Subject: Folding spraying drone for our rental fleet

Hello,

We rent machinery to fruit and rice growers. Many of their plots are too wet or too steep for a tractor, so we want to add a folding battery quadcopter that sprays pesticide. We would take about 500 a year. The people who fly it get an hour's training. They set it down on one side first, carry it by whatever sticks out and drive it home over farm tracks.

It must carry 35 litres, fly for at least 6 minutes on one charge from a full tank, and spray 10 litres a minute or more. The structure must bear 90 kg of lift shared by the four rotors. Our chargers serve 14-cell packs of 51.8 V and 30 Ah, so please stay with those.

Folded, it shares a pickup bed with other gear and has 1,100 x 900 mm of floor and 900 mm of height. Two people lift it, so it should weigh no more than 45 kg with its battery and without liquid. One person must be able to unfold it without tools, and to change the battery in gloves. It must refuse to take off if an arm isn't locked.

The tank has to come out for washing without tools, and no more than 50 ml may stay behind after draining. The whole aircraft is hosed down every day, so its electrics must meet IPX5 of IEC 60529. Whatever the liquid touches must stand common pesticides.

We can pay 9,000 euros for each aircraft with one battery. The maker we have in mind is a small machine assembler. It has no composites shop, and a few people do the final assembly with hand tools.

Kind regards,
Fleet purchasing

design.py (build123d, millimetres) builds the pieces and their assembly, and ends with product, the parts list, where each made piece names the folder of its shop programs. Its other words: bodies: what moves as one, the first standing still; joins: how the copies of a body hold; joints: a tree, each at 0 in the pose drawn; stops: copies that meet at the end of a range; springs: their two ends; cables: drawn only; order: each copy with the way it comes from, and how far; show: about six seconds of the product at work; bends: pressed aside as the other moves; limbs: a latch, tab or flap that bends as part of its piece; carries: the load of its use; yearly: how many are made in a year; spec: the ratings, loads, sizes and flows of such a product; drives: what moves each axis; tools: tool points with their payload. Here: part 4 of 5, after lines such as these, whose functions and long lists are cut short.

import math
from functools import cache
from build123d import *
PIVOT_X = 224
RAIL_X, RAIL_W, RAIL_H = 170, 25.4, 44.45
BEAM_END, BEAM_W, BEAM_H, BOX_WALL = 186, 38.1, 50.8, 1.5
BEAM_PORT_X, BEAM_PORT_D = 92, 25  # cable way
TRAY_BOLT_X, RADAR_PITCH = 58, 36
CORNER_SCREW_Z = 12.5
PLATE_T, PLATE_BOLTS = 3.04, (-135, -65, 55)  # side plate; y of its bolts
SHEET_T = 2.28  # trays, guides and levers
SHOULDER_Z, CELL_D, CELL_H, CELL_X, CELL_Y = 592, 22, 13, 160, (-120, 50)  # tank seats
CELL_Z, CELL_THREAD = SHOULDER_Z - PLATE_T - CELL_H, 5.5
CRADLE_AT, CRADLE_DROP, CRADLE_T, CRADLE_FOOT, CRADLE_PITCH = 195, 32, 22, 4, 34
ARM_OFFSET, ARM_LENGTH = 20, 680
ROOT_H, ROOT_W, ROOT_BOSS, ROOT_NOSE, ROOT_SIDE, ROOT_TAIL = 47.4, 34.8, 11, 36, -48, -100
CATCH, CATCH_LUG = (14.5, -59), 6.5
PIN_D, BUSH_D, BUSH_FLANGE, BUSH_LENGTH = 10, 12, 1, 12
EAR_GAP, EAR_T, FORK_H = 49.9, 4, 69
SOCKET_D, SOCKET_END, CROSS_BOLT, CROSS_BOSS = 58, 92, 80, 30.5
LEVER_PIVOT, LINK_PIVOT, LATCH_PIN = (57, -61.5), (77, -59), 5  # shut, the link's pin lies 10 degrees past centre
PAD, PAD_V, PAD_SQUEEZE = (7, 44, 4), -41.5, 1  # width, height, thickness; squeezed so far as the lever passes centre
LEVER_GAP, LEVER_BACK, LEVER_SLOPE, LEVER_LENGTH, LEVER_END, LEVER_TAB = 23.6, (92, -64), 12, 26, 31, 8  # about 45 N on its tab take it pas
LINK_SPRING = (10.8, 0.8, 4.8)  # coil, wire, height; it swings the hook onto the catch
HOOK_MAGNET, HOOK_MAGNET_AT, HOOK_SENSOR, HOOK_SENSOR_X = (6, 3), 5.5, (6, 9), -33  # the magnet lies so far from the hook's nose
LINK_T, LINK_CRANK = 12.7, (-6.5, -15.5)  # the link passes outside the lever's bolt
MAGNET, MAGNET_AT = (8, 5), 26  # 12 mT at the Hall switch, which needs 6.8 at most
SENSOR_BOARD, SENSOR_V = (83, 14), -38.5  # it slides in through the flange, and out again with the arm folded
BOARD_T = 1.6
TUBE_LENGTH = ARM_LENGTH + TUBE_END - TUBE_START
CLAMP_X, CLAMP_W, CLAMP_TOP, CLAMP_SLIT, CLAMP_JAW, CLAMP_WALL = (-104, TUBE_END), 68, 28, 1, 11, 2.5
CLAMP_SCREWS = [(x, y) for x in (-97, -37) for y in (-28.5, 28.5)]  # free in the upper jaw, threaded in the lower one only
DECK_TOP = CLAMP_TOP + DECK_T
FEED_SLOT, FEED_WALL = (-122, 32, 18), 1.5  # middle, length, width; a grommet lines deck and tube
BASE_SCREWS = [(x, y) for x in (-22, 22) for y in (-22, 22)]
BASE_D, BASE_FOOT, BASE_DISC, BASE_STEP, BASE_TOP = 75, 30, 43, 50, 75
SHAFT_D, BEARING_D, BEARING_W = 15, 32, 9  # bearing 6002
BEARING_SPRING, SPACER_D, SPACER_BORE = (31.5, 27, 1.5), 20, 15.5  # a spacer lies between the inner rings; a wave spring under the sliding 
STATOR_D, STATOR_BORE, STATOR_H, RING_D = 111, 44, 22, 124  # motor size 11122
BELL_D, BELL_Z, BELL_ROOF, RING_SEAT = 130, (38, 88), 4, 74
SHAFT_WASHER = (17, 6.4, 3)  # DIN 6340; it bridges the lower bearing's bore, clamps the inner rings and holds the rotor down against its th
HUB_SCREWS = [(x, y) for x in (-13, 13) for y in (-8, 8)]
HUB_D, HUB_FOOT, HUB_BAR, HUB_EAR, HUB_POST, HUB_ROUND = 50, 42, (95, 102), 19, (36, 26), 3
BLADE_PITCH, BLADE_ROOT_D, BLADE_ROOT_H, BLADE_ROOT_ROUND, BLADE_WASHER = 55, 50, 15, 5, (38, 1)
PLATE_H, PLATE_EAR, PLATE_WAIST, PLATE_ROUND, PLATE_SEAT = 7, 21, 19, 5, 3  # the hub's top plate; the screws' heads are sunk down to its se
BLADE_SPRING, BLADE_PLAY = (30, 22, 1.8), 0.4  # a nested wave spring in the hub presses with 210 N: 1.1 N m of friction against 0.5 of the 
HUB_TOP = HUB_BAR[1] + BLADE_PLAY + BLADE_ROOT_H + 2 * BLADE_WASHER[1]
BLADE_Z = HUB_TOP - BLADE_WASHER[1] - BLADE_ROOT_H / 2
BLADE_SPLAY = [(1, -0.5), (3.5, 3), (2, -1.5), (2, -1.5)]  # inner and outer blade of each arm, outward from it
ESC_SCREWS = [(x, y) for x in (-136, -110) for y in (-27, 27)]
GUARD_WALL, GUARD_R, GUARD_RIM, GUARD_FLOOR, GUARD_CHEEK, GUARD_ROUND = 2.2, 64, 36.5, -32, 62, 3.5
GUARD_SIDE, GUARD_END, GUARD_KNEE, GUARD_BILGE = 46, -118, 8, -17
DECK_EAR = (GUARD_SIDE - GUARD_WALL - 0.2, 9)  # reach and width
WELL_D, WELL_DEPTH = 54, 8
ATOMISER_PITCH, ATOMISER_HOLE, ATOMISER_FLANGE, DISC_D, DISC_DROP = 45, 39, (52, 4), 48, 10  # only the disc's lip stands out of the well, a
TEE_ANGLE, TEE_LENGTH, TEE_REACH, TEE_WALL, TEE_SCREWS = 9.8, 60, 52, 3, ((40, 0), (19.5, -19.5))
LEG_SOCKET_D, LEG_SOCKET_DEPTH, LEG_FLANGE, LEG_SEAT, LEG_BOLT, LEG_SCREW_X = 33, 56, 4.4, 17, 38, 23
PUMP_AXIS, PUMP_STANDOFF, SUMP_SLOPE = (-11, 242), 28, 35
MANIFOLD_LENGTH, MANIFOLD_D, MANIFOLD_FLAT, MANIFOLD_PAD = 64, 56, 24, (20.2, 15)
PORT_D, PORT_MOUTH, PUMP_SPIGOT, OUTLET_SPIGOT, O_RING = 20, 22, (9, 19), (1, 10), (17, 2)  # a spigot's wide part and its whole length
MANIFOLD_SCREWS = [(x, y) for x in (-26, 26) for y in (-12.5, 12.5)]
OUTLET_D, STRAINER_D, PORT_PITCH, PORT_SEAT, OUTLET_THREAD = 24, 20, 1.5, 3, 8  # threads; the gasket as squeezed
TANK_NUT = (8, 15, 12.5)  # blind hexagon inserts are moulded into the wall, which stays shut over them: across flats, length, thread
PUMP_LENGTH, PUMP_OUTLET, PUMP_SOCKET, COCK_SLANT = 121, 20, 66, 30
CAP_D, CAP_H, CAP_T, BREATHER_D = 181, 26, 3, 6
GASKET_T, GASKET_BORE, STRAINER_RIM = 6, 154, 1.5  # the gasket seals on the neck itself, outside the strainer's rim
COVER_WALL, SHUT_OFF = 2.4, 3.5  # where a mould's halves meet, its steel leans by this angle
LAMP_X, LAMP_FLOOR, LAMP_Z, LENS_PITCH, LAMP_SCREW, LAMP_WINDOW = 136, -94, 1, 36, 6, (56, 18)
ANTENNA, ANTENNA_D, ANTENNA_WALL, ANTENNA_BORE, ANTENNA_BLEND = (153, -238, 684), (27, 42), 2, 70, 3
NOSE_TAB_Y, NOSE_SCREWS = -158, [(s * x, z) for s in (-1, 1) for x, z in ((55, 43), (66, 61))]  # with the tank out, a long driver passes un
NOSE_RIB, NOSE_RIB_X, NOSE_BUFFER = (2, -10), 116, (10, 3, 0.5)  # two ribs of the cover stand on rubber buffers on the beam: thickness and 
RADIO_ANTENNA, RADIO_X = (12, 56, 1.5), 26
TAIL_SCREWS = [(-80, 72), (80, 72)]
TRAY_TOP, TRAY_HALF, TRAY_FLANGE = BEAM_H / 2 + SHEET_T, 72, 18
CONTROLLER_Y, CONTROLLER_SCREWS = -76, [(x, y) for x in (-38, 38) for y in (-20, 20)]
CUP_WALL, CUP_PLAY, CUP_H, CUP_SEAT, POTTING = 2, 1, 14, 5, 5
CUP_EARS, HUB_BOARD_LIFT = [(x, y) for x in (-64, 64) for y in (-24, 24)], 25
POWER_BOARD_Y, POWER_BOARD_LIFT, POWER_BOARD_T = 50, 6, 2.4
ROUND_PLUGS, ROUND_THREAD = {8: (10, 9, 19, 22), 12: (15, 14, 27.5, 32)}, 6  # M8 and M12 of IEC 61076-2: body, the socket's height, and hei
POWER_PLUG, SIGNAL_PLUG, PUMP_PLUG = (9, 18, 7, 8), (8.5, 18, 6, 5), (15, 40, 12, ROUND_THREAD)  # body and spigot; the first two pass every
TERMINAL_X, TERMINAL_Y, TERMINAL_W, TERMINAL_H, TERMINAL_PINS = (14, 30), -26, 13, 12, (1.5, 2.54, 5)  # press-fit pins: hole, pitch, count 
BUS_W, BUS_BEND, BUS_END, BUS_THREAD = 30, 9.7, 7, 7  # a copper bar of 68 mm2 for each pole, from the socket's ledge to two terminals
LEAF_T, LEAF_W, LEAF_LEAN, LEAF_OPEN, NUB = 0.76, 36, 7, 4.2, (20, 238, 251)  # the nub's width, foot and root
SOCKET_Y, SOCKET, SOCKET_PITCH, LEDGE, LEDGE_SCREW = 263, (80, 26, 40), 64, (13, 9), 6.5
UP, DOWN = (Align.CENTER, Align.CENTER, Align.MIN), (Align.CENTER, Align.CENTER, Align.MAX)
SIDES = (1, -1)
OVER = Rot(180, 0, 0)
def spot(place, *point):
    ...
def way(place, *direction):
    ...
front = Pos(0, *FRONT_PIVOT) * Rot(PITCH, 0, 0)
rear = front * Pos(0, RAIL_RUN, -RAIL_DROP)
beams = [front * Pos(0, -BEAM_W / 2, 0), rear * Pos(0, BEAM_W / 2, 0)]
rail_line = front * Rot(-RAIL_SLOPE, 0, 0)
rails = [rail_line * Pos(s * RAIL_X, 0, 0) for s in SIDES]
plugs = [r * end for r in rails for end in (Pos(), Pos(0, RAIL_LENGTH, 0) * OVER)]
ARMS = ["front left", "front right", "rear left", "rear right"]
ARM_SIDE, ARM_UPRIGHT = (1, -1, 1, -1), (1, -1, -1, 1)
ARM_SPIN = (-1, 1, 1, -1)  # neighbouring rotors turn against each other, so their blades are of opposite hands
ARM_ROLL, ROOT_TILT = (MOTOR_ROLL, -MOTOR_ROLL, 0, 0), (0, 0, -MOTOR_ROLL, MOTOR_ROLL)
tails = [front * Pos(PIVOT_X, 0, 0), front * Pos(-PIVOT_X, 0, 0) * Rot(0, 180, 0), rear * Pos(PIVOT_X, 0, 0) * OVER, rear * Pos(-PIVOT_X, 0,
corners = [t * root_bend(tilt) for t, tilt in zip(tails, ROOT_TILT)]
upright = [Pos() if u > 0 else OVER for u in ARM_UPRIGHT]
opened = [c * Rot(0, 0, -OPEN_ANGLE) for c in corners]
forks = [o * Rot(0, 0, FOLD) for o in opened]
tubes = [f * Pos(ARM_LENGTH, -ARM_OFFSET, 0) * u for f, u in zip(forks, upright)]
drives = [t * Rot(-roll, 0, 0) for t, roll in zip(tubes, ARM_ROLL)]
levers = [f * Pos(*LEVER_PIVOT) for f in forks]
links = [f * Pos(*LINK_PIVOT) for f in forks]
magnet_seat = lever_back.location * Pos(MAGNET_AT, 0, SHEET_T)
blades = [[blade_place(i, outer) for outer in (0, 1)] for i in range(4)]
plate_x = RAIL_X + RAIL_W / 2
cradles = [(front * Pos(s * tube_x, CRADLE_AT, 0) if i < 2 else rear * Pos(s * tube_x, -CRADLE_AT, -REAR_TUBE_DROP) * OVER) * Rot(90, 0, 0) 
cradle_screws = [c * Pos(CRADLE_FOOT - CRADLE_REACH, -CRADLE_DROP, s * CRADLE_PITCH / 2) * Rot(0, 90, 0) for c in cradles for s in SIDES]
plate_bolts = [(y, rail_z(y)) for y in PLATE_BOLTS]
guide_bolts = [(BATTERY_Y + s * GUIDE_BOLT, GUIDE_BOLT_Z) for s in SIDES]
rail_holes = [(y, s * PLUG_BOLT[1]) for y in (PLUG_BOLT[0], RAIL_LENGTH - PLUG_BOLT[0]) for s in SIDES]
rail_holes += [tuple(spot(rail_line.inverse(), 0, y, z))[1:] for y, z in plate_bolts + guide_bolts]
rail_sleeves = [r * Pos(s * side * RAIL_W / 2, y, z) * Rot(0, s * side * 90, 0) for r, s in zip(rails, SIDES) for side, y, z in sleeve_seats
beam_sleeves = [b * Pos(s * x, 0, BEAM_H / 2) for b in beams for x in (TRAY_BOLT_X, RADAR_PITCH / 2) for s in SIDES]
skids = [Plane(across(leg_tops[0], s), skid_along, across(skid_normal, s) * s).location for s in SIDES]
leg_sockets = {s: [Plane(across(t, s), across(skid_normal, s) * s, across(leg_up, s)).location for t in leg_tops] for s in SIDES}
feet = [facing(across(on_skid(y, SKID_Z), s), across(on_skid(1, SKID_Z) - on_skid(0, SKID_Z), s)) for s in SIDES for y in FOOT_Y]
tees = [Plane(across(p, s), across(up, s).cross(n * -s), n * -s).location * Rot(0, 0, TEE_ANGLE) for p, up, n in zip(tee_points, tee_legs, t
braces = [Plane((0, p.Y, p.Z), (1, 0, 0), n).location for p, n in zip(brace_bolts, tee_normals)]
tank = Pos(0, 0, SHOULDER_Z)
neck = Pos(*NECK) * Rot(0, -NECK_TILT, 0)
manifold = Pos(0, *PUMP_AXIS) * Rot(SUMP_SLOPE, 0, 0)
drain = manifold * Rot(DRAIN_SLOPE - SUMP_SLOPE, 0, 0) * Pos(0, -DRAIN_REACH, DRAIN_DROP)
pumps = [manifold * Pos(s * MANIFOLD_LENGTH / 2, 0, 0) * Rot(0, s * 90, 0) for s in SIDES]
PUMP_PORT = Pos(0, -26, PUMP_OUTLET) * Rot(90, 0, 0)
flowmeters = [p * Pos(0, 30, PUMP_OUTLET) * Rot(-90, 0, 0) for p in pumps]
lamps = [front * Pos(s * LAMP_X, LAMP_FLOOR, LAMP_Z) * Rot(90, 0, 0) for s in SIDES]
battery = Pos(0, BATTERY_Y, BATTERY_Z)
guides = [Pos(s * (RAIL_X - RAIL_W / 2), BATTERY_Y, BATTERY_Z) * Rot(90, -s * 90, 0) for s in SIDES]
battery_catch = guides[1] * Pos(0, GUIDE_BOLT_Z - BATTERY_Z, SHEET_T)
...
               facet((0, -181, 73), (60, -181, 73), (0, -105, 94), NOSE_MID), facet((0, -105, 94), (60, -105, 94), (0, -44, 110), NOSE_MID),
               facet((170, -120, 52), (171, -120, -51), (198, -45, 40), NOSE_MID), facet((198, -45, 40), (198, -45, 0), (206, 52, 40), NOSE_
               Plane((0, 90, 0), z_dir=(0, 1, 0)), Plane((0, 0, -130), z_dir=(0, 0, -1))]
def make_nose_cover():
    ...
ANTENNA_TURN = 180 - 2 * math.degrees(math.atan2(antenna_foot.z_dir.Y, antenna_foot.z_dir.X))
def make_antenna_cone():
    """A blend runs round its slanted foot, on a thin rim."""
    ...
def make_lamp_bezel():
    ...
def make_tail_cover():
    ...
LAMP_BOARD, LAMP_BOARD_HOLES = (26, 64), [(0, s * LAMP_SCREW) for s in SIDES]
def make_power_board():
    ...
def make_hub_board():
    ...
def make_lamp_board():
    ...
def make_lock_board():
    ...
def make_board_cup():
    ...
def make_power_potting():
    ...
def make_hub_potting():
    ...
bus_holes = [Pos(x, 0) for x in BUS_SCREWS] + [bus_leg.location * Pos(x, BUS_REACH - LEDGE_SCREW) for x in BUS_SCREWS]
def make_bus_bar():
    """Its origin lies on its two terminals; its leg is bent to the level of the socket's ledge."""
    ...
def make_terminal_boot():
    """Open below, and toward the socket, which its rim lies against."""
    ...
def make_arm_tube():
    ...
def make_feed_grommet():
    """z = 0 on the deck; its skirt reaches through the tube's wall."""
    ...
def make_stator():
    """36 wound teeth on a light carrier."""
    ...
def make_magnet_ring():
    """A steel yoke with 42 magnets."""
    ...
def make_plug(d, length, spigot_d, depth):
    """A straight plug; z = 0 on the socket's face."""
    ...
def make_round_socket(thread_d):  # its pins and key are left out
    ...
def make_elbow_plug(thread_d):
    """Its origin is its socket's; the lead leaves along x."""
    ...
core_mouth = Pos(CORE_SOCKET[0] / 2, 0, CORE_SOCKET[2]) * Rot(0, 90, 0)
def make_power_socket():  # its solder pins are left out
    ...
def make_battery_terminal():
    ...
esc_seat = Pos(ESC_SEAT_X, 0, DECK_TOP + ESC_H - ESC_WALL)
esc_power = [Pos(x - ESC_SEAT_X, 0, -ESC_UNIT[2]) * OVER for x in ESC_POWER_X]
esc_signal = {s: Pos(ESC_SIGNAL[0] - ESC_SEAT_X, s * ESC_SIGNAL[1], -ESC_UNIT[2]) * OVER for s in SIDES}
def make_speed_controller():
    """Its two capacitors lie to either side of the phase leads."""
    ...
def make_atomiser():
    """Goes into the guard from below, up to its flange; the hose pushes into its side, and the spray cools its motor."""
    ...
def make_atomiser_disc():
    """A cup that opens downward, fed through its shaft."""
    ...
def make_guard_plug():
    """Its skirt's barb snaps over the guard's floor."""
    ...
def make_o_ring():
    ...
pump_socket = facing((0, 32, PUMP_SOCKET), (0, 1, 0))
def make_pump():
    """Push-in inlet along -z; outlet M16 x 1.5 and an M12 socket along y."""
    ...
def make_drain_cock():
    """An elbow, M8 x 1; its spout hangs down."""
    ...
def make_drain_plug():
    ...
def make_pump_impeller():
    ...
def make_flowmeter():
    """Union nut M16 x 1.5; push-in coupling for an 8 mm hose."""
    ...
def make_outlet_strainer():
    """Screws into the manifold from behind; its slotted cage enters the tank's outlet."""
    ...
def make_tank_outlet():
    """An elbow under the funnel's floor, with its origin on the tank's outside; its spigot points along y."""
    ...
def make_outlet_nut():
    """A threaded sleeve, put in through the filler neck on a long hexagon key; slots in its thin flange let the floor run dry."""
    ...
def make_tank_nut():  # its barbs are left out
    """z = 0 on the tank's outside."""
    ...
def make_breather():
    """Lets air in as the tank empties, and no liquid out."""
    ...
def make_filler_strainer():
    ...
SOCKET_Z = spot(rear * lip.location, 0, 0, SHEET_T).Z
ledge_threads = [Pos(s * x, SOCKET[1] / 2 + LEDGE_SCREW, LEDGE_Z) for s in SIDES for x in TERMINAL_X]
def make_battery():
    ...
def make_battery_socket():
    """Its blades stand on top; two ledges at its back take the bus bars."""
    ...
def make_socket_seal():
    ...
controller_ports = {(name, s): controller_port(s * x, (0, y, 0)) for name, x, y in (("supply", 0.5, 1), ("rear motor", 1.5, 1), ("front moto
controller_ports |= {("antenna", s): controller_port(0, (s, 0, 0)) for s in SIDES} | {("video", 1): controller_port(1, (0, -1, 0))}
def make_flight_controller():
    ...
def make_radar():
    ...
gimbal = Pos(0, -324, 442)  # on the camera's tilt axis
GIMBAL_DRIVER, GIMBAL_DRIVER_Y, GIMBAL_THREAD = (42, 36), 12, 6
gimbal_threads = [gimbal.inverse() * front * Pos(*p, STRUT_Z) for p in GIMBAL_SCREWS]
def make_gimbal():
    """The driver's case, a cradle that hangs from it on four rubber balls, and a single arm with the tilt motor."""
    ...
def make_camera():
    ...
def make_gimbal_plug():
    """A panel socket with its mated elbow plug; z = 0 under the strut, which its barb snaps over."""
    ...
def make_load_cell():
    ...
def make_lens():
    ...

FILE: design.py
def make_antenna():
    return turned([(0, 0), (9, 0), (9, -30), (3, -30), (3, -36), (0, -36)])


def make_radio_antenna():
    with BuildPart() as strip:
        Box(*RADIO_ANTENNA, align=UP)
    return strip.part


def make_nose_buffer():
    d, height, _ = NOSE_BUFFER
    return turned([(0, 0), (d / 2, 0), (0.42 * d, -height), (0, -height)])


def make_bush():
    return turned([(PIN_D / 2 + 0.02, BUSH_FLANGE), (9, BUSH_FLANGE), (9, 0), (BUSH_D / 2 + 0.025, 0), (BUSH_D / 2 + 0.025, BUSH_FLANGE - BUSH_LENGTH), (PIN_D / 2 + 0.02, BUSH_FLANGE - BUSH_LENGTH)])


SPRING_LEGS = [(50.1, 18, LINK_T / 2 + 0.6), (166, 16.2, LINK_T / 2 + LINK_SPRING[2] - 0.3)]  # where each leaves the coil, its length, its height
spring_legs = [Rot(0, 0, angle) * Pos(LINK_SPRING[0] / 2, 0, z) * Rot(s * 90, 0, 0) for (angle, _, z), s in zip(SPRING_LEGS, SIDES)]


def make_link_spring():
    """Round the link's boss; one leg lies on the lever's back, the other is bent down over the link."""
    coil, wire, height = LINK_SPRING
    with BuildPart() as spring:
        add(Pos(0, 0, LINK_T / 2 + 0.15) * ring(coil + wire + 0.1, coil - wire - 0.1, height))
        for leg, (_, length, _) in zip(spring_legs, SPRING_LEGS):
            with Locations(leg):
                Cylinder(wire / 2, length + wire, align=UP)
        with Locations(spot(spring_legs[1], 0, 0, SPRING_LEGS[1][1])):
            Cylinder(wire / 2 - 0.02, 10, align=DOWN)
    return spring.part


def make_grommet():
    """z = 0 on the beam's outside."""
    r = BEAM_PORT_D / 2
    return turned([(r - 3, 2), (r + 2, 2), (r + 2.5, 0), (r, 0), (r, -BOX_WALL), (r + 0.8, -BOX_WALL), (r - 0.5, -BOX_WALL - 3), (r - 3, -BOX_WALL - 3)])


# ---------------------------------------------------------------- standard parts
CLINCH_NUTS = {3: (4.2, 6.3, 1.5), 4: (5.4, 7.9, 2)}  # shank, body and its height
SOCKET_HEADS = {3: (5.5, 3, 2.5), 4: (7, 4, 3), 5: (8.5, 5, 4), 6: (10, 6, 5)}
BUTTON_HEADS = {3: (5.7, 1.65, 2), 4: (7.6, 2.2, 2.5), 5: (9.5, 2.75, 3), 6: (10.5, 3.3, 4), 8: (14, 4.4, 5)}
LOCK_NUTS = {4: (7, 3.2, 5), 5: (8, 4.7, 6.2)}
WASHER = (10, 5.3, 1)


@cache
def make_screw(name):
    kind, size = name.split()
    d, length = (float(n) for n in size.lstrip("M").split("x"))
    if kind == "ISO4762":
        across_head, height, key = SOCKET_HEADS[d]
        head = [(d / 2, 0), (across_head / 2, 0), (across_head / 2, 0.9 * height), (0.45 * across_head, height)]
    elif kind == "ISO7380":
        across_head, height, key = BUTTON_HEADS[d]
        head = [(d / 2, 0), (across_head / 2, 0), (across_head / 2, 0.15 * height), (0.42 * across_head, 0.6 * height), (0.65 * key, height)]
    elif kind == "ISO10642":
        height, key, head = 0, 2.5, [(d / 2, -0.62 * d), (1.12 * d, 0)]
    elif kind == "ISO4026":
        height, key, head = 0, d / 2, [(d / 2, 0)]
    else:
        height, key, head = 0.83 * d, 0.6 * d, [(d / 2, 0), (0.94 * d, 0), (0.94 * d, 0.48 * d), (0.62 * d, 0.83 * d)]
    with BuildPart() as screw:
        add(turned([(0, -length), (0.39 * d, -length), (d / 2, 0.12 * d - length), *head, (0, height)]))
        with BuildSketch(Plane.XY.offset(height)):
            RegularPolygon(key / 2, 6, major_radius=False)
        extrude(amount=-0.35 * d, mode=Mode.SUBTRACT)
    return screw.part


@cache
def make_lock_nut(d):
    flats, hexagon, height = LOCK_NUTS[d]
    with BuildPart() as nut:
        with BuildSketch():
            RegularPolygon(flats / 2, 6, major_radius=False)
        extrude(amount=hexagon)
        Cylinder(0.45 * flats, height, align=UP)
        Hole(d / 2)
    return nut.part


def make_clinch_nut(d):
    shank, body, height = CLINCH_NUTS[d]
    return turned([(d / 2, -0.9), (shank / 2, -0.9), (shank / 2, 0), (body / 2, 0), (body / 2, height), (d / 2, height)])


def make_dowel(length):
    return turned([(0, 0), (LATCH_PIN / 2 - 0.5, 0), (LATCH_PIN / 2, 0.5), (LATCH_PIN / 2, length - 0.5), (LATCH_PIN / 2 - 0.5, length), (0, length)])


def make_slug(d, height):
    """A magnet or a potted sensor."""
    return turned([(0, 0), (d / 2, 0), (d / 2, height), (0, height)])


# ---------------------------------------------------------------- where the fasteners go
radars = [front * tongue.location * Pos(0, RADAR_DOWN, SHEET_T), rear * apron.location * Pos(0, REAR_RADAR_DOWN, SHEET_T), beams[1] * Pos(0, 0, -BEAM_H / 2) * OVER]
gimbal_plugs = [front * Pos(*p, STRUT_Z) * Rot(0, 0, turn) for p, turn in zip(GIMBAL_PLUGS, (180, -90))]
battery_socket = Pos(0, SOCKET_Y, SOCKET_Z)
load_cells = [Pos(s * CELL_X, y, CELL_Z) for s in SIDES for y in CELL_Y]
saddles = [Pos(0, sum(CELL_Y) / 2, SHOULDER_Z) * Rot(0, 0, 90 - 90 * s) * Pos(CELL_X, 0, 0) for s in SIDES]
cross_bolts = [t * Pos(CROSS_BOLT - ARM_LENGTH, 0, 0) for t in tubes]
grommets = [b * side * Pos(s * BEAM_PORT_X, 0, BEAM_H / 2) for b in beams for side in (Pos(), OVER) for s in SIDES]
atomisers = [d * Pos(0, 0, GUARD_FLOOR + WELL_DEPTH) for d in drives]
o_rings = [p * Pos(0, 0, 3.35 - size[1]) for p, size in zip((*pumps, manifold * inlet_port), (PUMP_SPIGOT, PUMP_SPIGOT, OUTLET_SPIGOT))]
tank_nuts = [manifold * Pos(*p, PUMP_STANDOFF) for p in MANIFOLD_SCREWS]
MANIFOLD_SPACER = PUMP_STANDOFF - MANIFOLD_PAD[1]
cap = tank * neck * Pos(0, 0, CAP_SEAT)
radio_antennas = [front * Plane(NOSE_FACETS[1].offset(-COVER_WALL).intersect(Axis((s * RADIO_X, 0, 34), (0, -1, 0))), (1, 0, 0), -NOSE_FACETS[1].z_dir).location for s in SIDES]
board_sockets = {d: [top * p for top, table in ((hub_top, hub_sockets), (power_top, power_sockets)) for size, p in table.values() if size == d] for d in ROUND_PLUGS}
power_plugs = [d * esc_seat * p for d in drives for p in esc_power] + [power_top * p * core_mouth for p in core_sockets.values()]
LANE = [upright_arm * (1 if i > 1 else -1) for i, upright_arm in enumerate(ARM_UPRIGHT)]  # which way up an arm's cables lie in its root, and the side of its controller that its signal lead meets
signal_plugs = [d * esc_seat * esc_signal[s] for d, s in [*zip(drives, LANE), *zip(drives[2:], [-s for s in LANE[2:]])]] + [controller * p for p in controller_ports.values()]
cones = [Pos(*ANTENNA), Pos(-ANTENNA[0], *ANTENNA[1:]) * Rot(0, 0, ANTENNA_TURN)]


def through_rail(side, points, outer=0.0, inner=0.0):
    return [(Pos(side * (plate_x + outer), y, z) * Rot(0, side * 90, 0), RAIL_W + outer + inner) for y, z in points]


# Bolts: (place of the head, grip to the nut)
plug_bolts = [b for s in SIDES for b in through_rail(s, [tuple(spot(rail_line, 0, *h))[1:] for h in rail_holes[:4]])]
side_bolts = [b for s in SIDES for b in through_rail(s, plate_bolts, outer=PLATE_T)]
bay_bolts = [b for s in SIDES for b in through_rail(s, guide_bolts, inner=SHEET_T + LEAF_T * (s < 0))]
BOLTS = {
    "Plug": ("ISO7380 M5x35", plug_bolts),
    "Side plate": ("ISO7380 M5x35", side_bolts),
    "Guide": ("ISO7380 M5x35", bay_bolts),
    "Cradle": ("ISO7380 M4x16", [(p, CRADLE_FOOT + PLATE_T) for p in cradle_screws]),
    "Tray": ("ISO7380 M5x60", [(b * Pos(s * TRAY_BOLT_X, 0, TRAY_TOP), BEAM_H + SHEET_T) for b in beams for s in SIDES]),
    "Strut": ("ISO4762 M5x65", [(beams[0] * Pos(s * RADAR_PITCH / 2, 0, TRAY_TOP), BEAM_H + 2 * SHEET_T) for s in SIDES]),
    "Catch": ("ISO4762 M5x55", [(o * Pos(*CATCH) * u * Pos(0, 0, ROOT_H / 2), ROOT_H) for o, u in zip(opened, upright)]),
    "Lever": ("ISO7380 M5x35", [(p * u * Pos(0, 0, LEVER_GAP / 2 + SHEET_T), LEVER_GAP + 2 * SHEET_T) for p, u in zip(levers, upright)]),
    "Tube": ("ISO4762 M5x70", [(p * Pos(0, 0, CROSS_BOSS + WASHER[2]), 2 * (CROSS_BOSS + WASHER[2])) for p in cross_bolts]),
    "Leg": ("ISO7380 M5x40", [(p * Pos(0, -LEG_FLAT, -LEG_BOLT) * Rot(90, 0, 0), 2 * LEG_FLAT) for s in SIDES for p in leg_sockets[s]]),
    "Brace": ("ISO7380 M4x35", [(t * Pos(*TEE_SCREWS[0]) * (Pos() if k % 2 else OVER) * Pos(0, 0, TEE_BOSS[0]), 2 * TEE_BOSS[0]) for k, t in enumerate(tees)]),
    "Tee": ("ISO7380 M4x16", [(t * Pos(*TEE_SCREWS[1]) * (Pos() if k % 2 else OVER) * Pos(0, 0, TEE_BOSS[1]), 2 * TEE_BOSS[1]) for k, t in enumerate(tees)]),
}
SCREWS = {
    "Corner screw": ("ISO4762 M6x50", [c * Pos(RAIL_X - PIVOT_X, -BEAM_W, s * CORNER_SCREW_Z) * Rot(90, 0, 0) for c in tails for s in SIDES]),
    "Socket screw": ("ISO4762 M5x16", [b * Pos(x, 0, -BEAM_H / 2 - LEG_FLANGE) * OVER for b in beams for x in BEAM_SOCKET_HOLES]),
    "Cell screw": ("ISO7380 M5x8", [c * Pos(0, 0, -PLATE_T) * OVER for c in load_cells]),
    "Saddle screw": ("ISO10642 M4x8", [s * Pos(*p) for s in saddles for p in SADDLE_SCREWS]),
    "Pivot screw": ("ISO7380 M6x12", [c * u * Pos(0, 0, FORK_H / 2 - PIN_LENGTH - 1.6) * OVER for c, u in zip(corners, upright)]),
    "Clamp screw": ("ISO10642 M4x45", [d * Pos(*p, DECK_TOP) for d in drives for p in CLAMP_SCREWS]),
    "Dog screw": ("ISO4026 M5x12", [d * dog_threads[roll] for d, roll in zip(drives, ARM_ROLL)]),
    "Base screw": ("ISO4762 M4x14", [d * Pos(*p, CLAMP_TOP) * OVER for d in drives for p in BASE_SCREWS]),
    "Box screw": ("ISO4762 M3x12", [d * Pos(*p, CLAMP_TOP) * OVER for d in drives for p in ESC_SCREWS]),
    "Guard screw": ("ISO7380 M3x8", [d * p * Pos(0, 0, GUARD_SIDE - DECK_EAR[0]) for d in drives for p in guard_threads]),
    "Shaft screw": ("ISO4762 M6x16", [d * Pos(0, 0, BASE_FOOT - SHAFT_WASHER[2]) * OVER for d in drives]),
    "Hub screw": ("ISO7380 M5x45", [d * Pos(*p, HUB_TOP + PLATE_SEAT) for d in drives for p in HUB_SCREWS]),
    "Blade screw": ("ISO7380 M8x16", [b * Pos(0, 0, HUB_TOP + PLATE_SEAT - BLADE_Z) for pair in blades for b in pair]),
    "Atomiser screw": ("ISO7380 M3x6", [a * Pos(s * ATOMISER_PITCH / 2, 0, GUARD_WALL) for a in atomisers[2:] for s in SIDES]),
    "Manifold screw": ("ISO4762 M5x55", [manifold * Pos(*p, -MANIFOLD_PAD[1]) * OVER for p in MANIFOLD_SCREWS]),
    "Radar screw": ("ISO7380 M5x10", [r * Pos(s * RADAR_PITCH / 2, 0, -sheets * SHEET_T) * OVER for r, sheets in zip(radars, (2, 1)) for s in SIDES]),
    "Terrain radar screw": ("ISO7380 M5x60", [beams[1] * Pos(s * RADAR_PITCH / 2, 0, TRAY_TOP) for s in SIDES]),
    "Gimbal screw": ("ISO4762 M3x6", [gimbal * p * Pos(0, 0, SHEET_T) for p in gimbal_threads]),
    "Battery socket screw": ("ISO7380 M5x10", [battery_socket * Pos(s * SOCKET_PITCH / 2, 0, -SHEET_T) * OVER for s in SIDES]),
    "Bus screw": ("ISO7380 M5x8", [bar * p * Pos(0, 0, SHEET_T) for bar in bus_bars for p in bus_holes]),
    "Controller screw": ("ISO4762 M3x8", [controller * Pos(*p, 3) for p in CONTROLLER_SCREWS]),
    "Board screw": ("ISO7380 M3x6", [cup * Pos(*p, CUP_WALL) for cup in cups for p in CUP_EARS]),
    "Nose screw": ("TAPPING 3.5x13", [front * Pos(x, NOSE_TAB_Y + SHEET_T, z) * Rot(-90, 0, 0) for x, z in NOSE_SCREWS]),
    "Lamp screw": ("TAPPING 2.2x6.5", [lamp * Pos(*p, -COVER_WALL - BOARD_T) * OVER for lamp in lamps for p in LAMP_BOARD_HOLES]),
    "Tail screw": ("ISO4762 M4x8", [rear * Pos(*p, TRAY_TOP + COVER_WALL) for p in TAIL_SCREWS]),
}
SCREWS |= {f"{name} bolt": (size, [p for p, _ in bolts]) for name, (size, bolts) in BOLTS.items()}
NUTS = {f"{name} nut": (int(size.split("M")[1][0]), [p * Pos(0, 0, -grip) * OVER for p, grip in bolts]) for name, (size, bolts) in BOLTS.items()}


def at(places, part):
    return [part.moved(p) for p in places]


def screws(name):
    return at(SCREWS[name][1], make_screw(SCREWS[name][0]))


def nuts(name):
    return at(NUTS[name][1], make_lock_nut(NUTS[name][0]))


def on_drives(part, x=0.0, z=0.0):
    return at([d * Pos(x, 0, z) for d in drives], part)


def blades_of(spin):
    return [b for pair, s in zip(blades, ARM_SPIN) if s == spin for b in pair]


bearings = [d * Pos(0, 0, z) for d in drives for z in (BASE_FOOT, BASE_TOP - BEARING_W)]
lock_boards = [f * Pos(ROOT_NOSE + SENSOR_BOARD[0] / 2 + 1.2, SENSOR_V - BOARD_T, 0) * Rot(-90, 0, 0) for f in forks]

if __name__ == "__main__":
    assembly = Compound(children=[
        *at(beams, make_beam()),  # Beam
        rails[0] * make_left_rail(),  # Left rail-1
        rails[1] * make_right_rail(),  # Right rail-1
        *at(rail_sleeves, make_rail_sleeve()),  # Rail sleeve
        *at(beam_sleeves, make_beam_sleeve()),  # Beam sleeve
        *at(plugs, make_rail_plug()),  # Rail plug
        *at(grommets, make_grommet()),  # Grommet
        Pos(plate_x, 0, SHOULDER_Z) * make_left_side_plate(),  # Left side plate-1
        Pos(-plate_x, 0, SHOULDER_Z) * make_right_side_plate(),  # Right side plate-1
        *at(cradles, make_cradle()),  # Cradle
        *at(load_cells, make_load_cell()),  # Load cell
        *at(saddles, make_tank_saddle()),  # Tank saddle
        *at(guides, make_battery_guide()),  # Battery guide
        battery_catch * make_battery_catch(),  # Battery catch-1
        front * make_nose_tray(),  # Nose tray-1
        front * make_nose_strut(),  # Nose strut-1
        rear * make_tail_tray(),  # Tail tray-1
        *at([controller * Pos(*p, -SHEET_T) * OVER for p in CONTROLLER_SCREWS], make_clinch_nut(3)),  # Controller nut
        *at([rear * Pos(*p, BEAM_H / 2) * OVER for p in TAIL_SCREWS], make_clinch_nut(4)),  # Tail nut
        *at(corners[:2], make_hinge_root()),  # Hinge root
        corners[2] * make_left_rear_root(),  # Left rear root-1
        corners[3] * make_right_rear_root(),  # Right rear root-1
        *at([o * Pos(PAD_SEAT, PAD_V, 0) * Rot(90, 90, 0) for o in opened], make_hinge_pad()),  # Hinge pad
        *at([c * side * Pos(0, 0, ROOT_H / 2) for c in corners for side in (Pos(), OVER)], make_bush()),  # Pivot bush
        *at([c * u * Pos(0, 0, FORK_H / 2) for c, u in zip(corners, upright)], make_pivot_pin()),  # Pivot pin
        *at([p * Pos(0, 0, -1.6) for p in SCREWS["Pivot screw"][1]], ring(18, 6.4, 1.6)),  # Pivot washer
        *at(forks, make_fork()),  # Fork
        *at(levers, make_lever()),  # Lever
        *at([p * Pos(0, 0, -LEVER_GAP / 2) for p in levers], make_lever_sleeve()),  # Lever sleeve
        *at(links, make_link()),  # Link
        *at([p * Pos(0, 0, -14) for p in links], make_dowel(28)),  # Link pin
        *at(links, make_link_spring()),  # Link spring
        *at([p * hook_magnet_seat * OVER for p in links], make_slug(*HOOK_MAGNET)),  # Hook magnet
        *at([c * hook_sensor_seat * OVER for c in corners], make_slug(*HOOK_SENSOR)),  # Hook sensor
        *at([p * magnet_seat for p in levers], make_slug(*MAGNET)),  # Magnet
        *at(lock_boards, make_lock_board()),  # Lock board
        *at(tubes, make_arm_tube()),  # Arm tube
        *at([p * Pos(0, 0, CROSS_BOSS) for p in cross_bolts], make_tube_sleeve()),  # Tube sleeve
        *at([p * side * Pos(0, 0, CROSS_BOSS) for p in cross_bolts for side in (Pos(), OVER)], ring(*WASHER)),  # Tube washer
        *on_drives(make_tube_clamp()),  # Tube clamp
        *on_drives(make_motor_deck()),  # Motor deck
        *on_drives(make_feed_grommet(), FEED_SLOT[0], DECK_TOP),  # Feed grommet
        *on_drives(make_motor_base()),  # Motor base
        *at(bearings, ring(BEARING_D, 21, BEARING_W)),  # Bearing outer ring
        *at(bearings, ring(20.4, SHAFT_D, BEARING_W)),  # Bearing inner ring
        *on_drives(make_bearing_spacer(), z=BASE_FOOT + BEARING_W),  # Bearing spacer
        *on_drives(ring(*BEARING_SPRING), z=SPRING_FLOOR),  # Bearing spring
        *on_drives(make_stator(), z=BASE_STEP),  # Stator
        *on_drives(make_magnet_ring(), z=RING_SEAT - STATOR_H - 4),  # Magnet ring
        *on_drives(make_rotor_shaft()),  # Rotor shaft
        *on_drives(ring(*SHAFT_WASHER), z=BASE_FOOT - SHAFT_WASHER[2]),  # Shaft washer
        *on_drives(make_rotor_bell()),  # Rotor bell
        *on_drives(make_hub()),  # Hub
        *on_drives(make_hub_plate(), z=HUB_TOP),  # Hub plate
        *at([b * Pos(0, 0, -BLADE_Z) for pair in blades for b in pair], make_blade_pin()),  # Blade pin
        *at([b * Pos(0, 0, HUB_BAR[1] + BLADE_PLAY - BLADE_SPRING[2] - BLADE_Z) for pair in blades for b in pair], ring(*BLADE_SPRING)),  # Blade spring
        *at([b * side * Pos(0, 0, BLADE_ROOT_H / 2) for pair in blades for b in pair for side in (OVER, Pos())], make_blade_washer()),  # Blade washer
        *at(blades_of(1), make_ccw_blade()),  # CCW blade
        *at(blades_of(-1), make_cw_blade()),  # CW blade
        *on_drives(make_controller_box(), z=DECK_TOP),  # Controller box
        *at([d * esc_seat for d in drives], make_speed_controller()),  # Speed controller
        *on_drives(make_motor_guard()),  # Motor guard

        *at(atomisers[:2], make_guard_plug()),  # Guard plug
        *at(atomisers[2:], make_atomiser()),  # Atomiser
        *at(atomisers[2:], make_atomiser_disc()),  # Atomiser disc
        *at(leg_sockets[1], make_left_leg_socket()),  # Left leg socket
        *at(leg_sockets[-1], make_right_leg_socket()),  # Right leg socket
        *at(skids, make_skid()),  # Skid
        *at(feet, make_foot()),  # Foot
        braces[0] * make_front_brace(),  # Front brace-1
        braces[1] * make_rear_brace(),  # Rear brace-1
        *at(tees, make_tee_half_a()),  # Tee half A
        *at(tees, make_tee_half_b()),  # Tee half B
        tank * make_tank(),  # Tank-1
        tank * neck * make_filler_strainer(),  # Filler strainer-1
        cap * Pos(0, 0, -(GASKET_T + CAP_SEAT) / 2) * make_cap_gasket(),  # Cap gasket-1
        cap * make_filler_cap(),  # Filler cap-1
        cap * Pos(0, 0, CAP_T) * make_breather(),  # Breather-1
        drain * make_tank_outlet(),  # Tank outlet-1
        drain * make_outlet_nut(),  # Outlet nut-1
        manifold * strainer_port * OVER * make_outlet_strainer(),  # Outlet strainer-1
        *at(tank_nuts, make_tank_nut()),  # Tank nut
        *at([manifold * Pos(*p, MANIFOLD_PAD[1]) for p in MANIFOLD_SCREWS], ring(10, 5.3, MANIFOLD_SPACER)),  # Manifold spacer
        *at(o_rings, make_o_ring()),  # O-ring
        drain * Pos(0, 0, -PORT_SEAT - 0.25) * make_port_gasket(),  # Port gasket-1
        manifold * make_manifold(),  # Manifold-1
        *at(pumps, make_pump()),  # Pump
        *at(pumps, make_pump_impeller()),  # Pump impeller
        pumps[0] * PUMP_PORT * make_drain_plug(),  # Drain plug-1
        pumps[1] * PUMP_PORT * Rot(0, 0, COCK_SLANT) * make_drain_cock(),  # Drain cock-1
        *at(flowmeters, make_flowmeter()),  # Flowmeter
        front * make_nose_cover(),  # Nose cover-1
        *at([beams[0] * Pos(s * NOSE_RIB_X, 0, BEAM_H / 2) * OVER for s in SIDES], make_nose_buffer()),  # Nose buffer
        *at(radio_antennas, make_radio_antenna()),  # Radio antenna
        *at(cones, make_antenna_cone()),  # Antenna cone
        *at([c * Pos(0, 0, -ANTENNA_WALL) for c in cones], make_antenna()),  # Antenna
        *at(lamps, make_lamp_bezel()),  # Lamp bezel
        *at([p * Pos(0, s * LENS_PITCH / 2, 2) for p in lamps for s in SIDES], make_lens()),  # Lens
        *at([p * Pos(0, 0, -COVER_WALL - BOARD_T) for p in lamps], make_lamp_board()),  # Lamp board
        rear * make_tail_cover(),  # Tail cover-1
        battery * make_battery(),  # Battery-1
        battery_socket * make_battery_socket(),  # Battery socket-1
        battery_socket * Pos(0, 0, SOCKET[2]) * make_socket_seal(),  # Socket seal-1
        *at(bus_bars, make_bus_bar()),  # Bus bar
        *at(bus_bars, make_terminal_boot()),  # Terminal boot
        *at([power_top * p for p in terminals], make_battery_terminal()),  # Battery terminal
        *at([power_top * p for p in core_sockets.values()], make_power_socket()),  # Power socket
        *at(board_sockets[8], make_round_socket(8)),  # Small socket
        *at(board_sockets[12], make_round_socket(12)),  # Large socket
        *at(board_sockets[8], make_elbow_plug(8)),  # Small elbow plug
        *at(board_sockets[12], make_elbow_plug(12)),  # Large elbow plug
        *at(power_plugs, make_plug(*POWER_PLUG)),  # Power plug
        *at(signal_plugs, make_plug(*SIGNAL_PLUG)),  # Signal plug
        *at([p * pump_socket for p in pumps], make_plug(*PUMP_PLUG)),  # Pump plug
        power_board * make_power_board(),  # Power board-1
        power_cup * make_power_potting(),  # Power potting-1
        *at(cups, make_board_cup()),  # Board cup
        *at([power_cup * Pos(*p, -POWER_BOARD_LIFT) for p in CUP_EARS], ring(4.2, 3, POWER_BOARD_LIFT)),  # Short standoff
        controller * make_flight_controller(),  # Flight controller-1
        hub_board * make_hub_board(),  # Hub board-1
        hub_cup * make_hub_potting(),  # Hub potting-1
        *at([hub_cup * Pos(*p, -HUB_BOARD_LIFT) for p in CUP_EARS], ring(4.2, 3, HUB_BOARD_LIFT)),  # Long standoff
        *at(radars, make_radar()),  # Radar
        gimbal * make_gimbal(),  # Gimbal-1
        gimbal * make_camera(),  # Camera-1
        *at(gimbal_plugs, make_gimbal_plug()),  # Gimbal plug
        *screws("Corner screw"),  # Corner screw
        *screws("Socket screw"),  # Socket screw
        *screws("Cell screw"),  # Cell screw
        *screws("Saddle screw"),  # Saddle screw
        *screws("Pivot screw"),  # Pivot screw
        *screws("Clamp screw"),  # Clamp screw
        *screws("Dog screw"),  # Dog screw
        *screws("Base screw"),  # Base screw
        *screws("Box screw"),  # Box screw
        *screws("Guard screw"),  # Guard screw
        *screws("Shaft screw"),  # Shaft screw
        *screws("Hub screw"),  # Hub screw
        *screws("Blade screw"),  # Blade screw
        *screws("Atomiser screw"),  # Atomiser screw
        *screws("Manifold screw"),  # Manifold screw
        *screws("Radar screw"),  # Radar screw
        *screws("Terrain radar screw"),  # Terrain radar screw
        *screws("Gimbal screw"),  # Gimbal screw
        *screws("Battery socket screw"),  # Battery socket screw
        *screws("Bus screw"),  # Bus screw
        *screws("Controller screw"),  # Controller screw
        *screws("Board screw"),  # Board screw
        *screws("Nose screw"),  # Nose screw
        *screws("Lamp screw"),  # Lamp screw
        *screws("Tail screw"),  # Tail screw
        *screws("Plug bolt"),  # Plug bolt
        *nuts("Plug nut"),  # Plug nut
        *screws("Side plate bolt"),  # Side plate bolt
        *nuts("Side plate nut"),  # Side plate nut
        *screws("Guide bolt"),  # Guide bolt
        *nuts("Guide nut"),  # Guide nut
        *screws("Cradle bolt"),  # Cradle bolt
        *nuts("Cradle nut"),  # Cradle nut
        *screws("Tray bolt"),  # Tray bolt
        *nuts("Tray nut"),  # Tray nut
        *screws("Strut bolt"),  # Strut bolt
        *nuts("Strut nut"),  # Strut nut
        *screws("Catch bolt"),  # Catch bolt
        *nuts("Catch nut"),  # Catch nut
        *screws("Lever bolt"),  # Lever bolt
        *nuts("Lever nut"),  # Lever nut
        *screws("Tube bolt"),  # Tube bolt
        *nuts("Tube nut"),  # Tube nut
        *screws("Leg bolt"),  # Leg bolt
        *nuts("Leg nut"),  # Leg nut
        *screws("Brace bolt"),  # Brace bolt
        *nuts("Brace nut"),  # Brace nut
        *screws("Tee bolt"),  # Tee bolt
        *nuts("Tee nut"),  # Tee nut
    ])


# ---------------------------------------------------------------- the product
ALUMINIUM, SHEET, NYLON, STAINLESS = "aluminium 6061-T6", "aluminium 5052-H32", "PA6-GF30", "stainless steel 303"
TEMPERED = "stainless steel 420"
BLACK_METAL, DARK_METAL, BLACK, DARK, BLUE = "#161617 anodised aluminium", "#2a2a2b anodised aluminium", "#1c1c1d plastic", "#2c2c2e plastic", "#7fabdb plastic"
MADE = {
    (ALUMINIUM, BLACK_METAL): ["Beam", "Left rail", "Right rail", "Rail plug", "Hinge root", "Left rear root", "Right rear root", "Link", "Tube clamp", "Motor deck", "Motor base", "Skid", "Front brace", "Rear brace"],
    (ALUMINIUM, DARK_METAL): ["Rotor bell", "Hub", "Hub plate", "Controller box"],
    (ALUMINIUM, "aluminium"): ["Rail sleeve", "Beam sleeve", "Tube sleeve", "Bearing spacer"],
    (SHEET, BLACK_METAL): ["Left side plate", "Right side plate", "Tank saddle", "Battery guide", "Nose tray", "Nose strut", "Tail tray", "Lever"],
    (STAINLESS, "stainless steel"): ["Rotor shaft", "Blade pin", "Lever sleeve"],
    (TEMPERED, "stainless steel"): ["Pivot pin"],
    ("stainless spring steel 301", "stainless steel"): ["Battery catch"],
    (NYLON, BLACK): ["Fork", "CW blade", "CCW blade"],
    (NYLON, DARK): ["Motor guard", "Left leg socket", "Right leg socket", "Tee half A", "Tee half B"],
    ("ASA", BLUE): ["Nose cover", "Tail cover", "Antenna cone"],
    ("ASA", BLACK): ["Lamp bezel"],
    ("PC-ABS V0", BLACK): ["Board cup"],
    ("HDPE", "#d4d4d4 plastic"): ["Tank"],
    ("PP", BLACK): ["Filler cap"],
    ("acetal (POM)", BLACK): ["Blade washer", "Manifold"],
    ("TPU", BLACK): ["Cradle"],  # 64 Shore D
    ("copper", "tin"): ["Bus bar"],
    ("rubber EPDM", "black rubber"): ["Foot", "Hinge pad", "Terminal boot"],  # 80 Shore A
    ("foam", "black rubber"): ["Cap gasket", "Socket seal"],  # soft closed-cell EPDM sponge, 25 kPa at a quarter's squeeze
    ("rubber FKM", "black rubber"): ["Port gasket"],
    ("FR4", "green plastic"): ["Power board", "Hub board", "Lamp board", "Lock board"],
}
MOTOR, PUMP = "frameless brushless outrunner motor 11122, 60 rpm/V, 52 V 2600 W, 70 A", "brushless motor 52 V 60 W with built-in CAN driver and its impeller pump, 6 L/min, FKM seals, push-in inlet, M12 socket, flowmeter input"
ATOMISER, GIMBAL = "centrifugal atomiser with liquid-cooled brushless motor 52 V 180 W and built-in PWM driver, 6 L/min at 12000 rpm, push-in inlet", "1080p Ethernet camera on a damped one-axis gimbal motor with built-in CAN driver, 12 V 4 W"


def unit(name, grams, finish=DARK, material="ABS", threads=()):
    return {"bought": name, "grams": grams, "finish": finish, "material": material} | ({"threads": list(threads)} if threads else {})


def thread(male, d, pitch, start, end):
    return {"male": male, "d": d, "pitch": pitch, "from": start, "to": end}


def screw_pair(d, pitch, apart, depth):
    return [thread(False, d, pitch, (s * apart / 2, 0, 0), (s * apart / 2, 0, depth)) for s in SIDES]


pieces = {name: {"folder": name.lower().replace(" ", "_"), "material": material, "finish": finish} for (material, finish), names in MADE.items() for name in names}
pieces["Battery catch"]["flexible"] = True
# Screws are A4-80; those in tapped metal come with a locking patch
pieces |= {name: {"bought": size, "finish": "blackened steel", "material": "stainless steel 316"} for name, (size, _) in SCREWS.items()}
pieces |= {name: {"bought": f"ISO10511 M{d}", "finish": "blackened steel", "material": "stainless steel 316"} for name, (d, _) in NUTS.items()}
pieces |= {
    "Bearing outer ring": {"bought": "BEARING 6002"}, "Bearing inner ring": {"bought": "BEARING 6002"}, "Magnet": {"bought": f"MAGNET {MAGNET[0]}x{MAGNET[1]}"},
    "Link pin": {"bought": "ISO2338 5x28", "material": TEMPERED}, "Tube washer": {"bought": "ISO7089 M5", "finish": "blackened steel", "material": "stainless steel 316"},
    "Short standoff": {"bought": f"STANDOFF M3x{POWER_BOARD_LIFT}"}, "Long standoff": {"bought": f"STANDOFF M3x{HUB_BOARD_LIFT}"},
    "Pivot washer": unit("large washer ISO 7093 M6", 3, "blackened steel", "stainless steel 304"), "Shaft washer": unit("thick tempered washer DIN 6340 M6, 350 HV, zinc flake", 4.5, "zinc steel", "steel C45"),
    "Link spring": unit("torsion spring, wire 0.8, 10 inside, 5.3 turns, 0.37 N mm a degree, fitted 60 degrees from free", 0.8, "stainless steel", "stainless spring steel 301") | {"flexible": True},
    "Hook magnet": {"bought": f"MAGNET {HOOK_MAGNET[0]}x{HOOK_MAGNET[1]}"}, "Hook sensor": unit("potted end-sensing omnipolar Hall switch 6 x 9 with lead, 5 V, on at 8 mT, off at 5, IP67", 2, BLACK, "PBT-GF30"),
    # Wave springs are drawn flat, at their fitted height
    "Blade spring": unit("nested wave spring 22 x 30, 3 turns of 0.35 with 3 waves, free height 3.1, 160 N/mm", 2.7, "stainless steel", "stainless spring steel 301"),
    "Bearing spring": unit("nested wave spring 27 x 31.5, 2 turns of 0.4 with 3 waves, free height 3.4, 54 N/mm", 1.3, "stainless steel", "stainless spring steel 301"),
    "Feed grommet": unit(f"oval sleeve grommet for a slot of {FEED_SLOT[1]} x {FEED_SLOT[2]}", 2, "black rubber", "rubber EPDM"),
    "Pivot bush": unit("flanged reinforced polymer plain bearing 10 x 12 x 12, 80 MPa", 1, "grey plastic", NYLON),
    "Arm tube": unit(f"carbon fibre tube 50 x 46, cut to {TUBE_LENGTH:.0f} and drilled", 275, "#161617 plastic", "carbon fibre"),
    "Stator": unit(MOTOR, 780, "copper", "electrical steel M270-35A"), "Magnet ring": unit(MOTOR, 400, "steel", "mild steel S235"),
    "Speed controller": unit("potted sensorless speed controller 14S, 100 A, 200 A peak, isolated PWM input and telemetry, with thermal derating, sealed sockets and a fused 5 A outlet with PWM", 110, BLACK),
    "Atomiser": unit(ATOMISER, 240, DARK_METAL, ALUMINIUM, screw_pair(3, 0.5, ATOMISER_PITCH, -ATOMISER_FLANGE[1])), "Atomiser disc": unit(ATOMISER, 12, material="PP"),
    "Guard plug": unit(f"snap-in blanking plug for a {ATOMISER_HOLE} mm hole", 12, material="HDPE"),
    "Pump": unit(PUMP, 340, "#38383a plastic", "PP", [thread(True, 16, 1.5, (0, 30, PUMP_OUTLET), (0, 39, PUMP_OUTLET)), thread(False, 8, 1, PUMP_PORT.position, spot(PUMP_PORT, 0, 0, -6)),
                                                      thread(False, 12, 1, pump_socket.position, spot(pump_socket, 0, 0, -ROUND_THREAD))]),
    "Drain cock": unit("elbow drain cock M8 x 1", 6, material="PP", threads=[thread(True, 8, 1, (0, 0, 0), (0, 0, -5))]),
    "Drain plug": unit("screw plug M8 x 1", 2, material="PP", threads=[thread(True, 8, 1, (0, 0, 0), (0, 0, -5))]),
    "Pump impeller": unit(PUMP, 60, BLACK, "PP"),
    "Flowmeter": unit("ultrasonic flowmeter 0.5 to 12 L/min, 5 V, with FKM seals, 0.2 bar check valve and push-in outlet", 45, material="PP", threads=[thread(False, 16, 1.5, (0, 0, 0), (0, 0, 10))]),
    "Outlet strainer": unit("screw-in strainer M20 x 1.5, 50 mesh, with FKM seal", 10, material="PP", threads=[thread(True, STRAINER_D, PORT_PITCH, (0, 0, 0), (0, 0, 10))]),
    "Tank outlet": unit("drain elbow M24 x 1.5 with push-in spigot", 14, material="PP", threads=[thread(False, OUTLET_D, PORT_PITCH, (0, 0, -PORT_SEAT), (0, 0, -PORT_SEAT - OUTLET_THREAD))]),
    "Outlet nut": unit("flanged sleeve nut M24 x 1.5 of the drain elbow, hexagon socket 14", 4, material="PP", threads=[thread(True, OUTLET_D, PORT_PITCH, (0, 0, 0), (0, 0, 1 - PORT_SEAT - OUTLET_THREAD))]),
    "Tank nut": unit("blind hexagon mould-in insert M5 for rotational moulding", 4, "stainless steel", "stainless steel 316", [thread(False, 5, 0.8, (0, 0, 0), (0, 0, TANK_NUT[2]))]),
    "Manifold spacer": unit(f"spacer 10 x 5.3 x {MANIFOLD_SPACER}", 1, BLACK, NYLON), "O-ring": {"bought": f"ORING {O_RING[0]}x{O_RING[1]}", "material": "rubber FKM"},
    "Breather": unit(f"push-in duckbill breather valve for a {BREATHER_D} mm hole", 1, "black rubber", "rubber FKM"),
    "Grommet": unit(f"cable grommet for a {BEAM_PORT_D} mm hole in {BOX_WALL} mm", 2, "black rubber", "rubber EPDM"),
    "Controller nut": {"bought": "CLINCH M3"}, "Tail nut": {"bought": "CLINCH M4"},
    "Filler strainer": unit("filler basket 145 mm, 30 mesh", 50, material="PP"),
    "Battery": unit("smart lithium battery 14S 51.8 V 30 Ah with protection board, thermistor, fuse, switch, CAN and shrouded female contacts", 11000, "#3a3a3c plastic", "PC-ABS V0"),
    "Battery socket": unit("blade battery socket, 4 power blades and one for CAN, 300 A, 600 A peak, blades floating 1 mm, M5 bus bar terminals", 150, BLACK, "PBT-GF30 V0",
                           screw_pair(5, 0.8, SOCKET_PITCH, 9) + [thread(False, 5, 0.8, p.position, spot(p, 0, 0, -BUS_THREAD)) for p in ledge_threads]),
    "Battery terminal": unit("press-fit power terminal M5, 25 pins, 250 A", 15, "tin", "brass C360", [thread(False, 5, 0.8, (0, 0, TERMINAL_H), (0, 0, TERMINAL_H - BUS_THREAD))]),
    "Power socket": unit("sealed single-pole board socket for a 5.5 mm contact, keyed for its pole, 80 A, 150 A peak", 5, BLACK, "PBT-GF30 V0"),
    "Power plug": unit("sealed single-pole push-lock plug with a 5.5 mm contact, keyed for its pole, 80 A, 150 A peak", 4, BLACK, "PBT-GF30 V0"),
    "Signal plug": unit("sealed keyed push-pull plug 8.5 mm, 5 A", 3, BLACK, "PBT-GF30 V0"),
    "Pump plug": unit("straight plug M12 x 1, 5 poles, 4 A, IP67", 12, BLACK, "PBT-GF30 V0", [thread(True, 12, 1, (0, 0, 0), (0, 0, -ROUND_THREAD))]),
    "Flight controller": unit("flight controller with damped IMU, dual RTK receiver, radio, Ethernet video port, four isolated motor ports, isolated CAN and two supply inputs, IP67, 12 V 8 W", 140, "aluminium", ALUMINIUM),
    "Radio antenna": unit("self-adhesive 2.4 GHz dipole 56 x 12 with coaxial lead", 4, BLACK), "Nose buffer": {"bought": f"FOOT {NOSE_BUFFER[0]}x{NOSE_BUFFER[1]}"},
    "Power potting": unit("soft polyurethane potting resin, V0", 75, BLACK, "resin"), "Hub potting": unit("soft polyurethane potting resin, V0", 80, BLACK, "resin"),
    "Radar": unit("millimetre-wave radar 12 V 3 W, IP67", 85, "#3a3a3a plastic", "PC", screw_pair(5, 0.8, RADAR_PITCH, 9)),
    "Gimbal": unit(GIMBAL, 70, "#55555a plastic", threads=[thread(False, 3, 0.5, p.position, spot(p, 0, 0, -GIMBAL_THREAD)) for p in gimbal_threads]), "Camera": unit(GIMBAL, 35, "#a4a4a6 plastic"),
    "Gimbal plug": unit("snap-in panel socket with keyed push-pull elbow plug, 4 poles, 2 A, IP67", 8, "#1f5a2a plastic", "PBT-GF30 V0"),
    "Load cell": unit("miniature load cell 100 kg with overload stop, 350 ohm bridge, 3.3 V, IP67", 30, "stainless steel", "stainless steel 304",
                      [thread(False, 5, 0.8, (0, 0, 0), (0, 0, CELL_THREAD)), thread(False, 4, 0.7, (0, 0, CELL_H), (0, 0, CELL_H - CELL_THREAD))]),
    "Lens": unit("LED collimator lens 14 mm", 1, "clear", "PC"), "Antenna": unit("helical RTK antenna 18 x 30", 12, BLACK),
}
ROUND_NAMES = {8: "Small", 12: "Large"}
for d, (_, foot, _, _) in ROUND_PLUGS.items():
    ends = (0, 0, foot), (0, 0, foot - ROUND_THREAD)
    pieces |= {f"{ROUND_NAMES[d]} socket": unit(f"keyed board socket M{d} x 1, 60 V, IP67", d / 2 - 2, BLACK, "PBT-GF30 V0", [thread(False, d, 1, *ends)]),
               f"{ROUND_NAMES[d]} elbow plug": unit(f"keyed elbow plug M{d} x 1 with coupling screw, 60 V, IP67", 1.5 * d - 7, BLACK, "PBT-GF30 V0", [thread(True, d, 1, *ends)])}


def of(name, k, each=1):
    """The copies of a piece that belong to the k-th of several like places."""
    return [f"{name}-{k * each + n + 1}" for n in range(each)]


def one(name, k=0):
    return f"{name}-{k + 1}"


def blade(i, outer):
    return one("CCW blade" if ARM_SPIN[i] > 0 else "CW blade", 2 * (i // 2) + outer)


def blade_joint(i, outer):
    return f"{ARMS[i]} {('inner', 'outer')[outer]} blade"


def blade_open(i, outer):
    return 90 + BLADE_SPLAY[i][outer] * (-1 if outer else 1)


def hinge(name, on, moves, place, sense=1, **more):
    return {"name": name, "type": "hinge", "on": on, "moves": moves, "at": place.position, "axis": way(place, 0, 0, sense), **more}


ROOTS = ["Hinge root-1", "Hinge root-2", "Left rear root-1", "Right rear root-1"]
ARM_PIECES = {"Fork": 1, "Power plug": 2, "Signal plug": 1, "Pivot pin": 1, "Pivot washer": 1, "Pivot screw": 1, "Lock board": 1, "Arm tube": 1, "Tube sleeve": 1, "Tube washer": 2, "Tube bolt": 1, "Tube nut": 1, "Tube clamp": 1, "Clamp screw": 4, "Dog screw": 1, "Motor deck": 1, "Feed grommet": 1,
              "Motor base": 1, "Base screw": 4, "Bearing outer ring": 2, "Bearing spring": 1, "Stator": 1, "Controller box": 1, "Speed controller": 1, "Box screw": 4, "Motor guard": 1, "Guard screw": 4}
ROTOR_PIECES = {"Rotor shaft": 1, "Bearing inner ring": 2, "Bearing spacer": 1, "Shaft washer": 1, "Shaft screw": 1, "Rotor bell": 1, "Magnet ring": 1, "Hub": 1, "Hub plate": 1, "Hub screw": 4,
                "Blade pin": 2, "Blade spring": 2, "Blade screw": 2, "Blade washer": 4}
BLADE_CLOSE, BLADE_BACK = [(6.1, 4.3), (7.2, 6.5), (4.1, 2.6), (4.1, 2.6)], (133.7, 132.3)  # degrees until a blade meets its partner, and past straight until it meets the hub

bodies = {"frame": ["Beam-1"], "battery": ["Battery-1"], "camera": ["Camera-1"]}
joints = [hinge("camera tilt", "frame", "camera", gimbal * Rot(0, 90, 0), range=[-15, 90]),
          {"name": "battery", "type": "slide", "on": "frame", "moves": "battery", "at": battery.position, "axis": (0, 0, 1), "range": [0, 280], "comes_out": True,
           "after": {"battery catch": LEAF_OPEN}, "holds_by": "hand"}]
stops = [{"joint": "battery", "at": 0, "between": ["Battery-1", "Battery guide-1"]}]
motors = [{"joint": "camera tilt", "by": ["Gimbal-1", "Camera-1"], "rated": 0.04, "peak": 0.1, "speed": 100}]
limbs = [{"name": "battery catch", "of": "Battery catch-1", "box": [(-LEAF_W, LEAF_ROOT, -5), (LEAF_W, LEAF_WINDOW + 40, 15)], "range": [0, LEAF_OPEN],
          "at": spot(battery_catch, 0, LEAF_ROOT, LEAF_T / 2), "axis": way(battery_catch, -1, 0, 0)}]
springs = []
joins = [["Tank-1", one("Tank saddle", k), "rests"] for k in range(2)] + [[name, "Filler cap-1", "press"] for name in ("Cap gasket-1", "Breather-1")]
joins += [[one("Foot", k), one("Skid", k // 2), "press"] for k in range(4)]
joins += [[one("Short standoff", k), "Tail tray-1", "press"] for k in range(4)] + [[one("Long standoff", k), "Nose tray-1", "press"] for k in range(4)]
joins += [[nut, "Nose tray-1", "press"] for nut in of("Controller nut", 0, 4)] + [[nut, "Tail tray-1", "press"] for nut in of("Tail nut", 0, 2)]
joins += [[one("Grommet", k), one("Beam", k // 4), "snap"] for k in range(len(grommets))]
joins += [[plug, "Nose strut-1", "snap"] for plug in of("Gimbal plug", 0, 2)]
joins += [[nut, "Tank-1", "overmould"] for nut in of("Tank nut", 0, 4)]
joins += [[one("Lens", k), one("Lamp bezel", k // 2), "glue"] for k in range(4)]
joins += [[f"{name} potting-1", other, "glue"] for k, name in enumerate(("Hub", "Power")) for other in (f"{name} board-1", one("Board cup", k))]
socket_names = {d: of(f"{ROUND_NAMES[d]} socket", 0, len(places)) for d, places in board_sockets.items()}
ON_HUB = {d: sum(size == d for size, _ in hub_sockets.values()) for d in ROUND_PLUGS}
soldered = {"Hub": [name for d in ROUND_PLUGS for name in socket_names[d][:ON_HUB[d]]], "Power": [name for d in ROUND_PLUGS for name in socket_names[d][ON_HUB[d]:]] + of("Power socket", 0, 8)}
joins += [[name, f"{board} board-1", "solder"] for board, names in soldered.items() for name in names] + [[name, "Power board-1", "press"] for name in of("Battery terminal", 0, 4)]
joins += [[one("Power plug", k), one("Speed controller", k // 2), "press"] for k in range(8)] + [[one("Power plug", 8 + k), one("Power socket", k), "press"] for k in range(8)]
joins += [[one("Signal plug", k), name, "press"] for k, name in enumerate(of("Speed controller", 0, 4) + of("Speed controller", 1, 2) + ["Flight controller-1"] * len(controller_ports))]
joins += [["Socket seal-1", "Battery socket-1", "glue"]] + [[one("Terminal boot", k), one("Bus bar", k), "clamp"] for k in range(2)]
for k, side in enumerate(("left", "right")):
    joins += [[one("Antenna cone", k), "Nose cover-1", "glue"], [one("Antenna", k), one("Antenna cone", k), "glue"], [one("Guard plug", k), one("Motor guard", k), "snap"]]
    joins += [[one("Radio antenna", k), "Nose cover-1", "glue"], [one("Nose buffer", k), "Beam-1", "glue"]]
    bodies |= {f"{side} impeller": of("Pump impeller", k), f"{side} disc": of("Atomiser disc", k)}
    joints += [hinge(f"{side} pump", "frame", f"{side} impeller", pumps[k])]
    motors += [{"joint": f"{side} pump", "by": of("Pump", k) + of("Pump impeller", k), "rated": 0.06, "peak": 0.15, "speed": 54000},
               {"joint": f"{side} atomiser", "by": of("Atomiser", k) + of("Atomiser disc", k), "rated": 0.14, "peak": 0.28, "speed": 72000}]
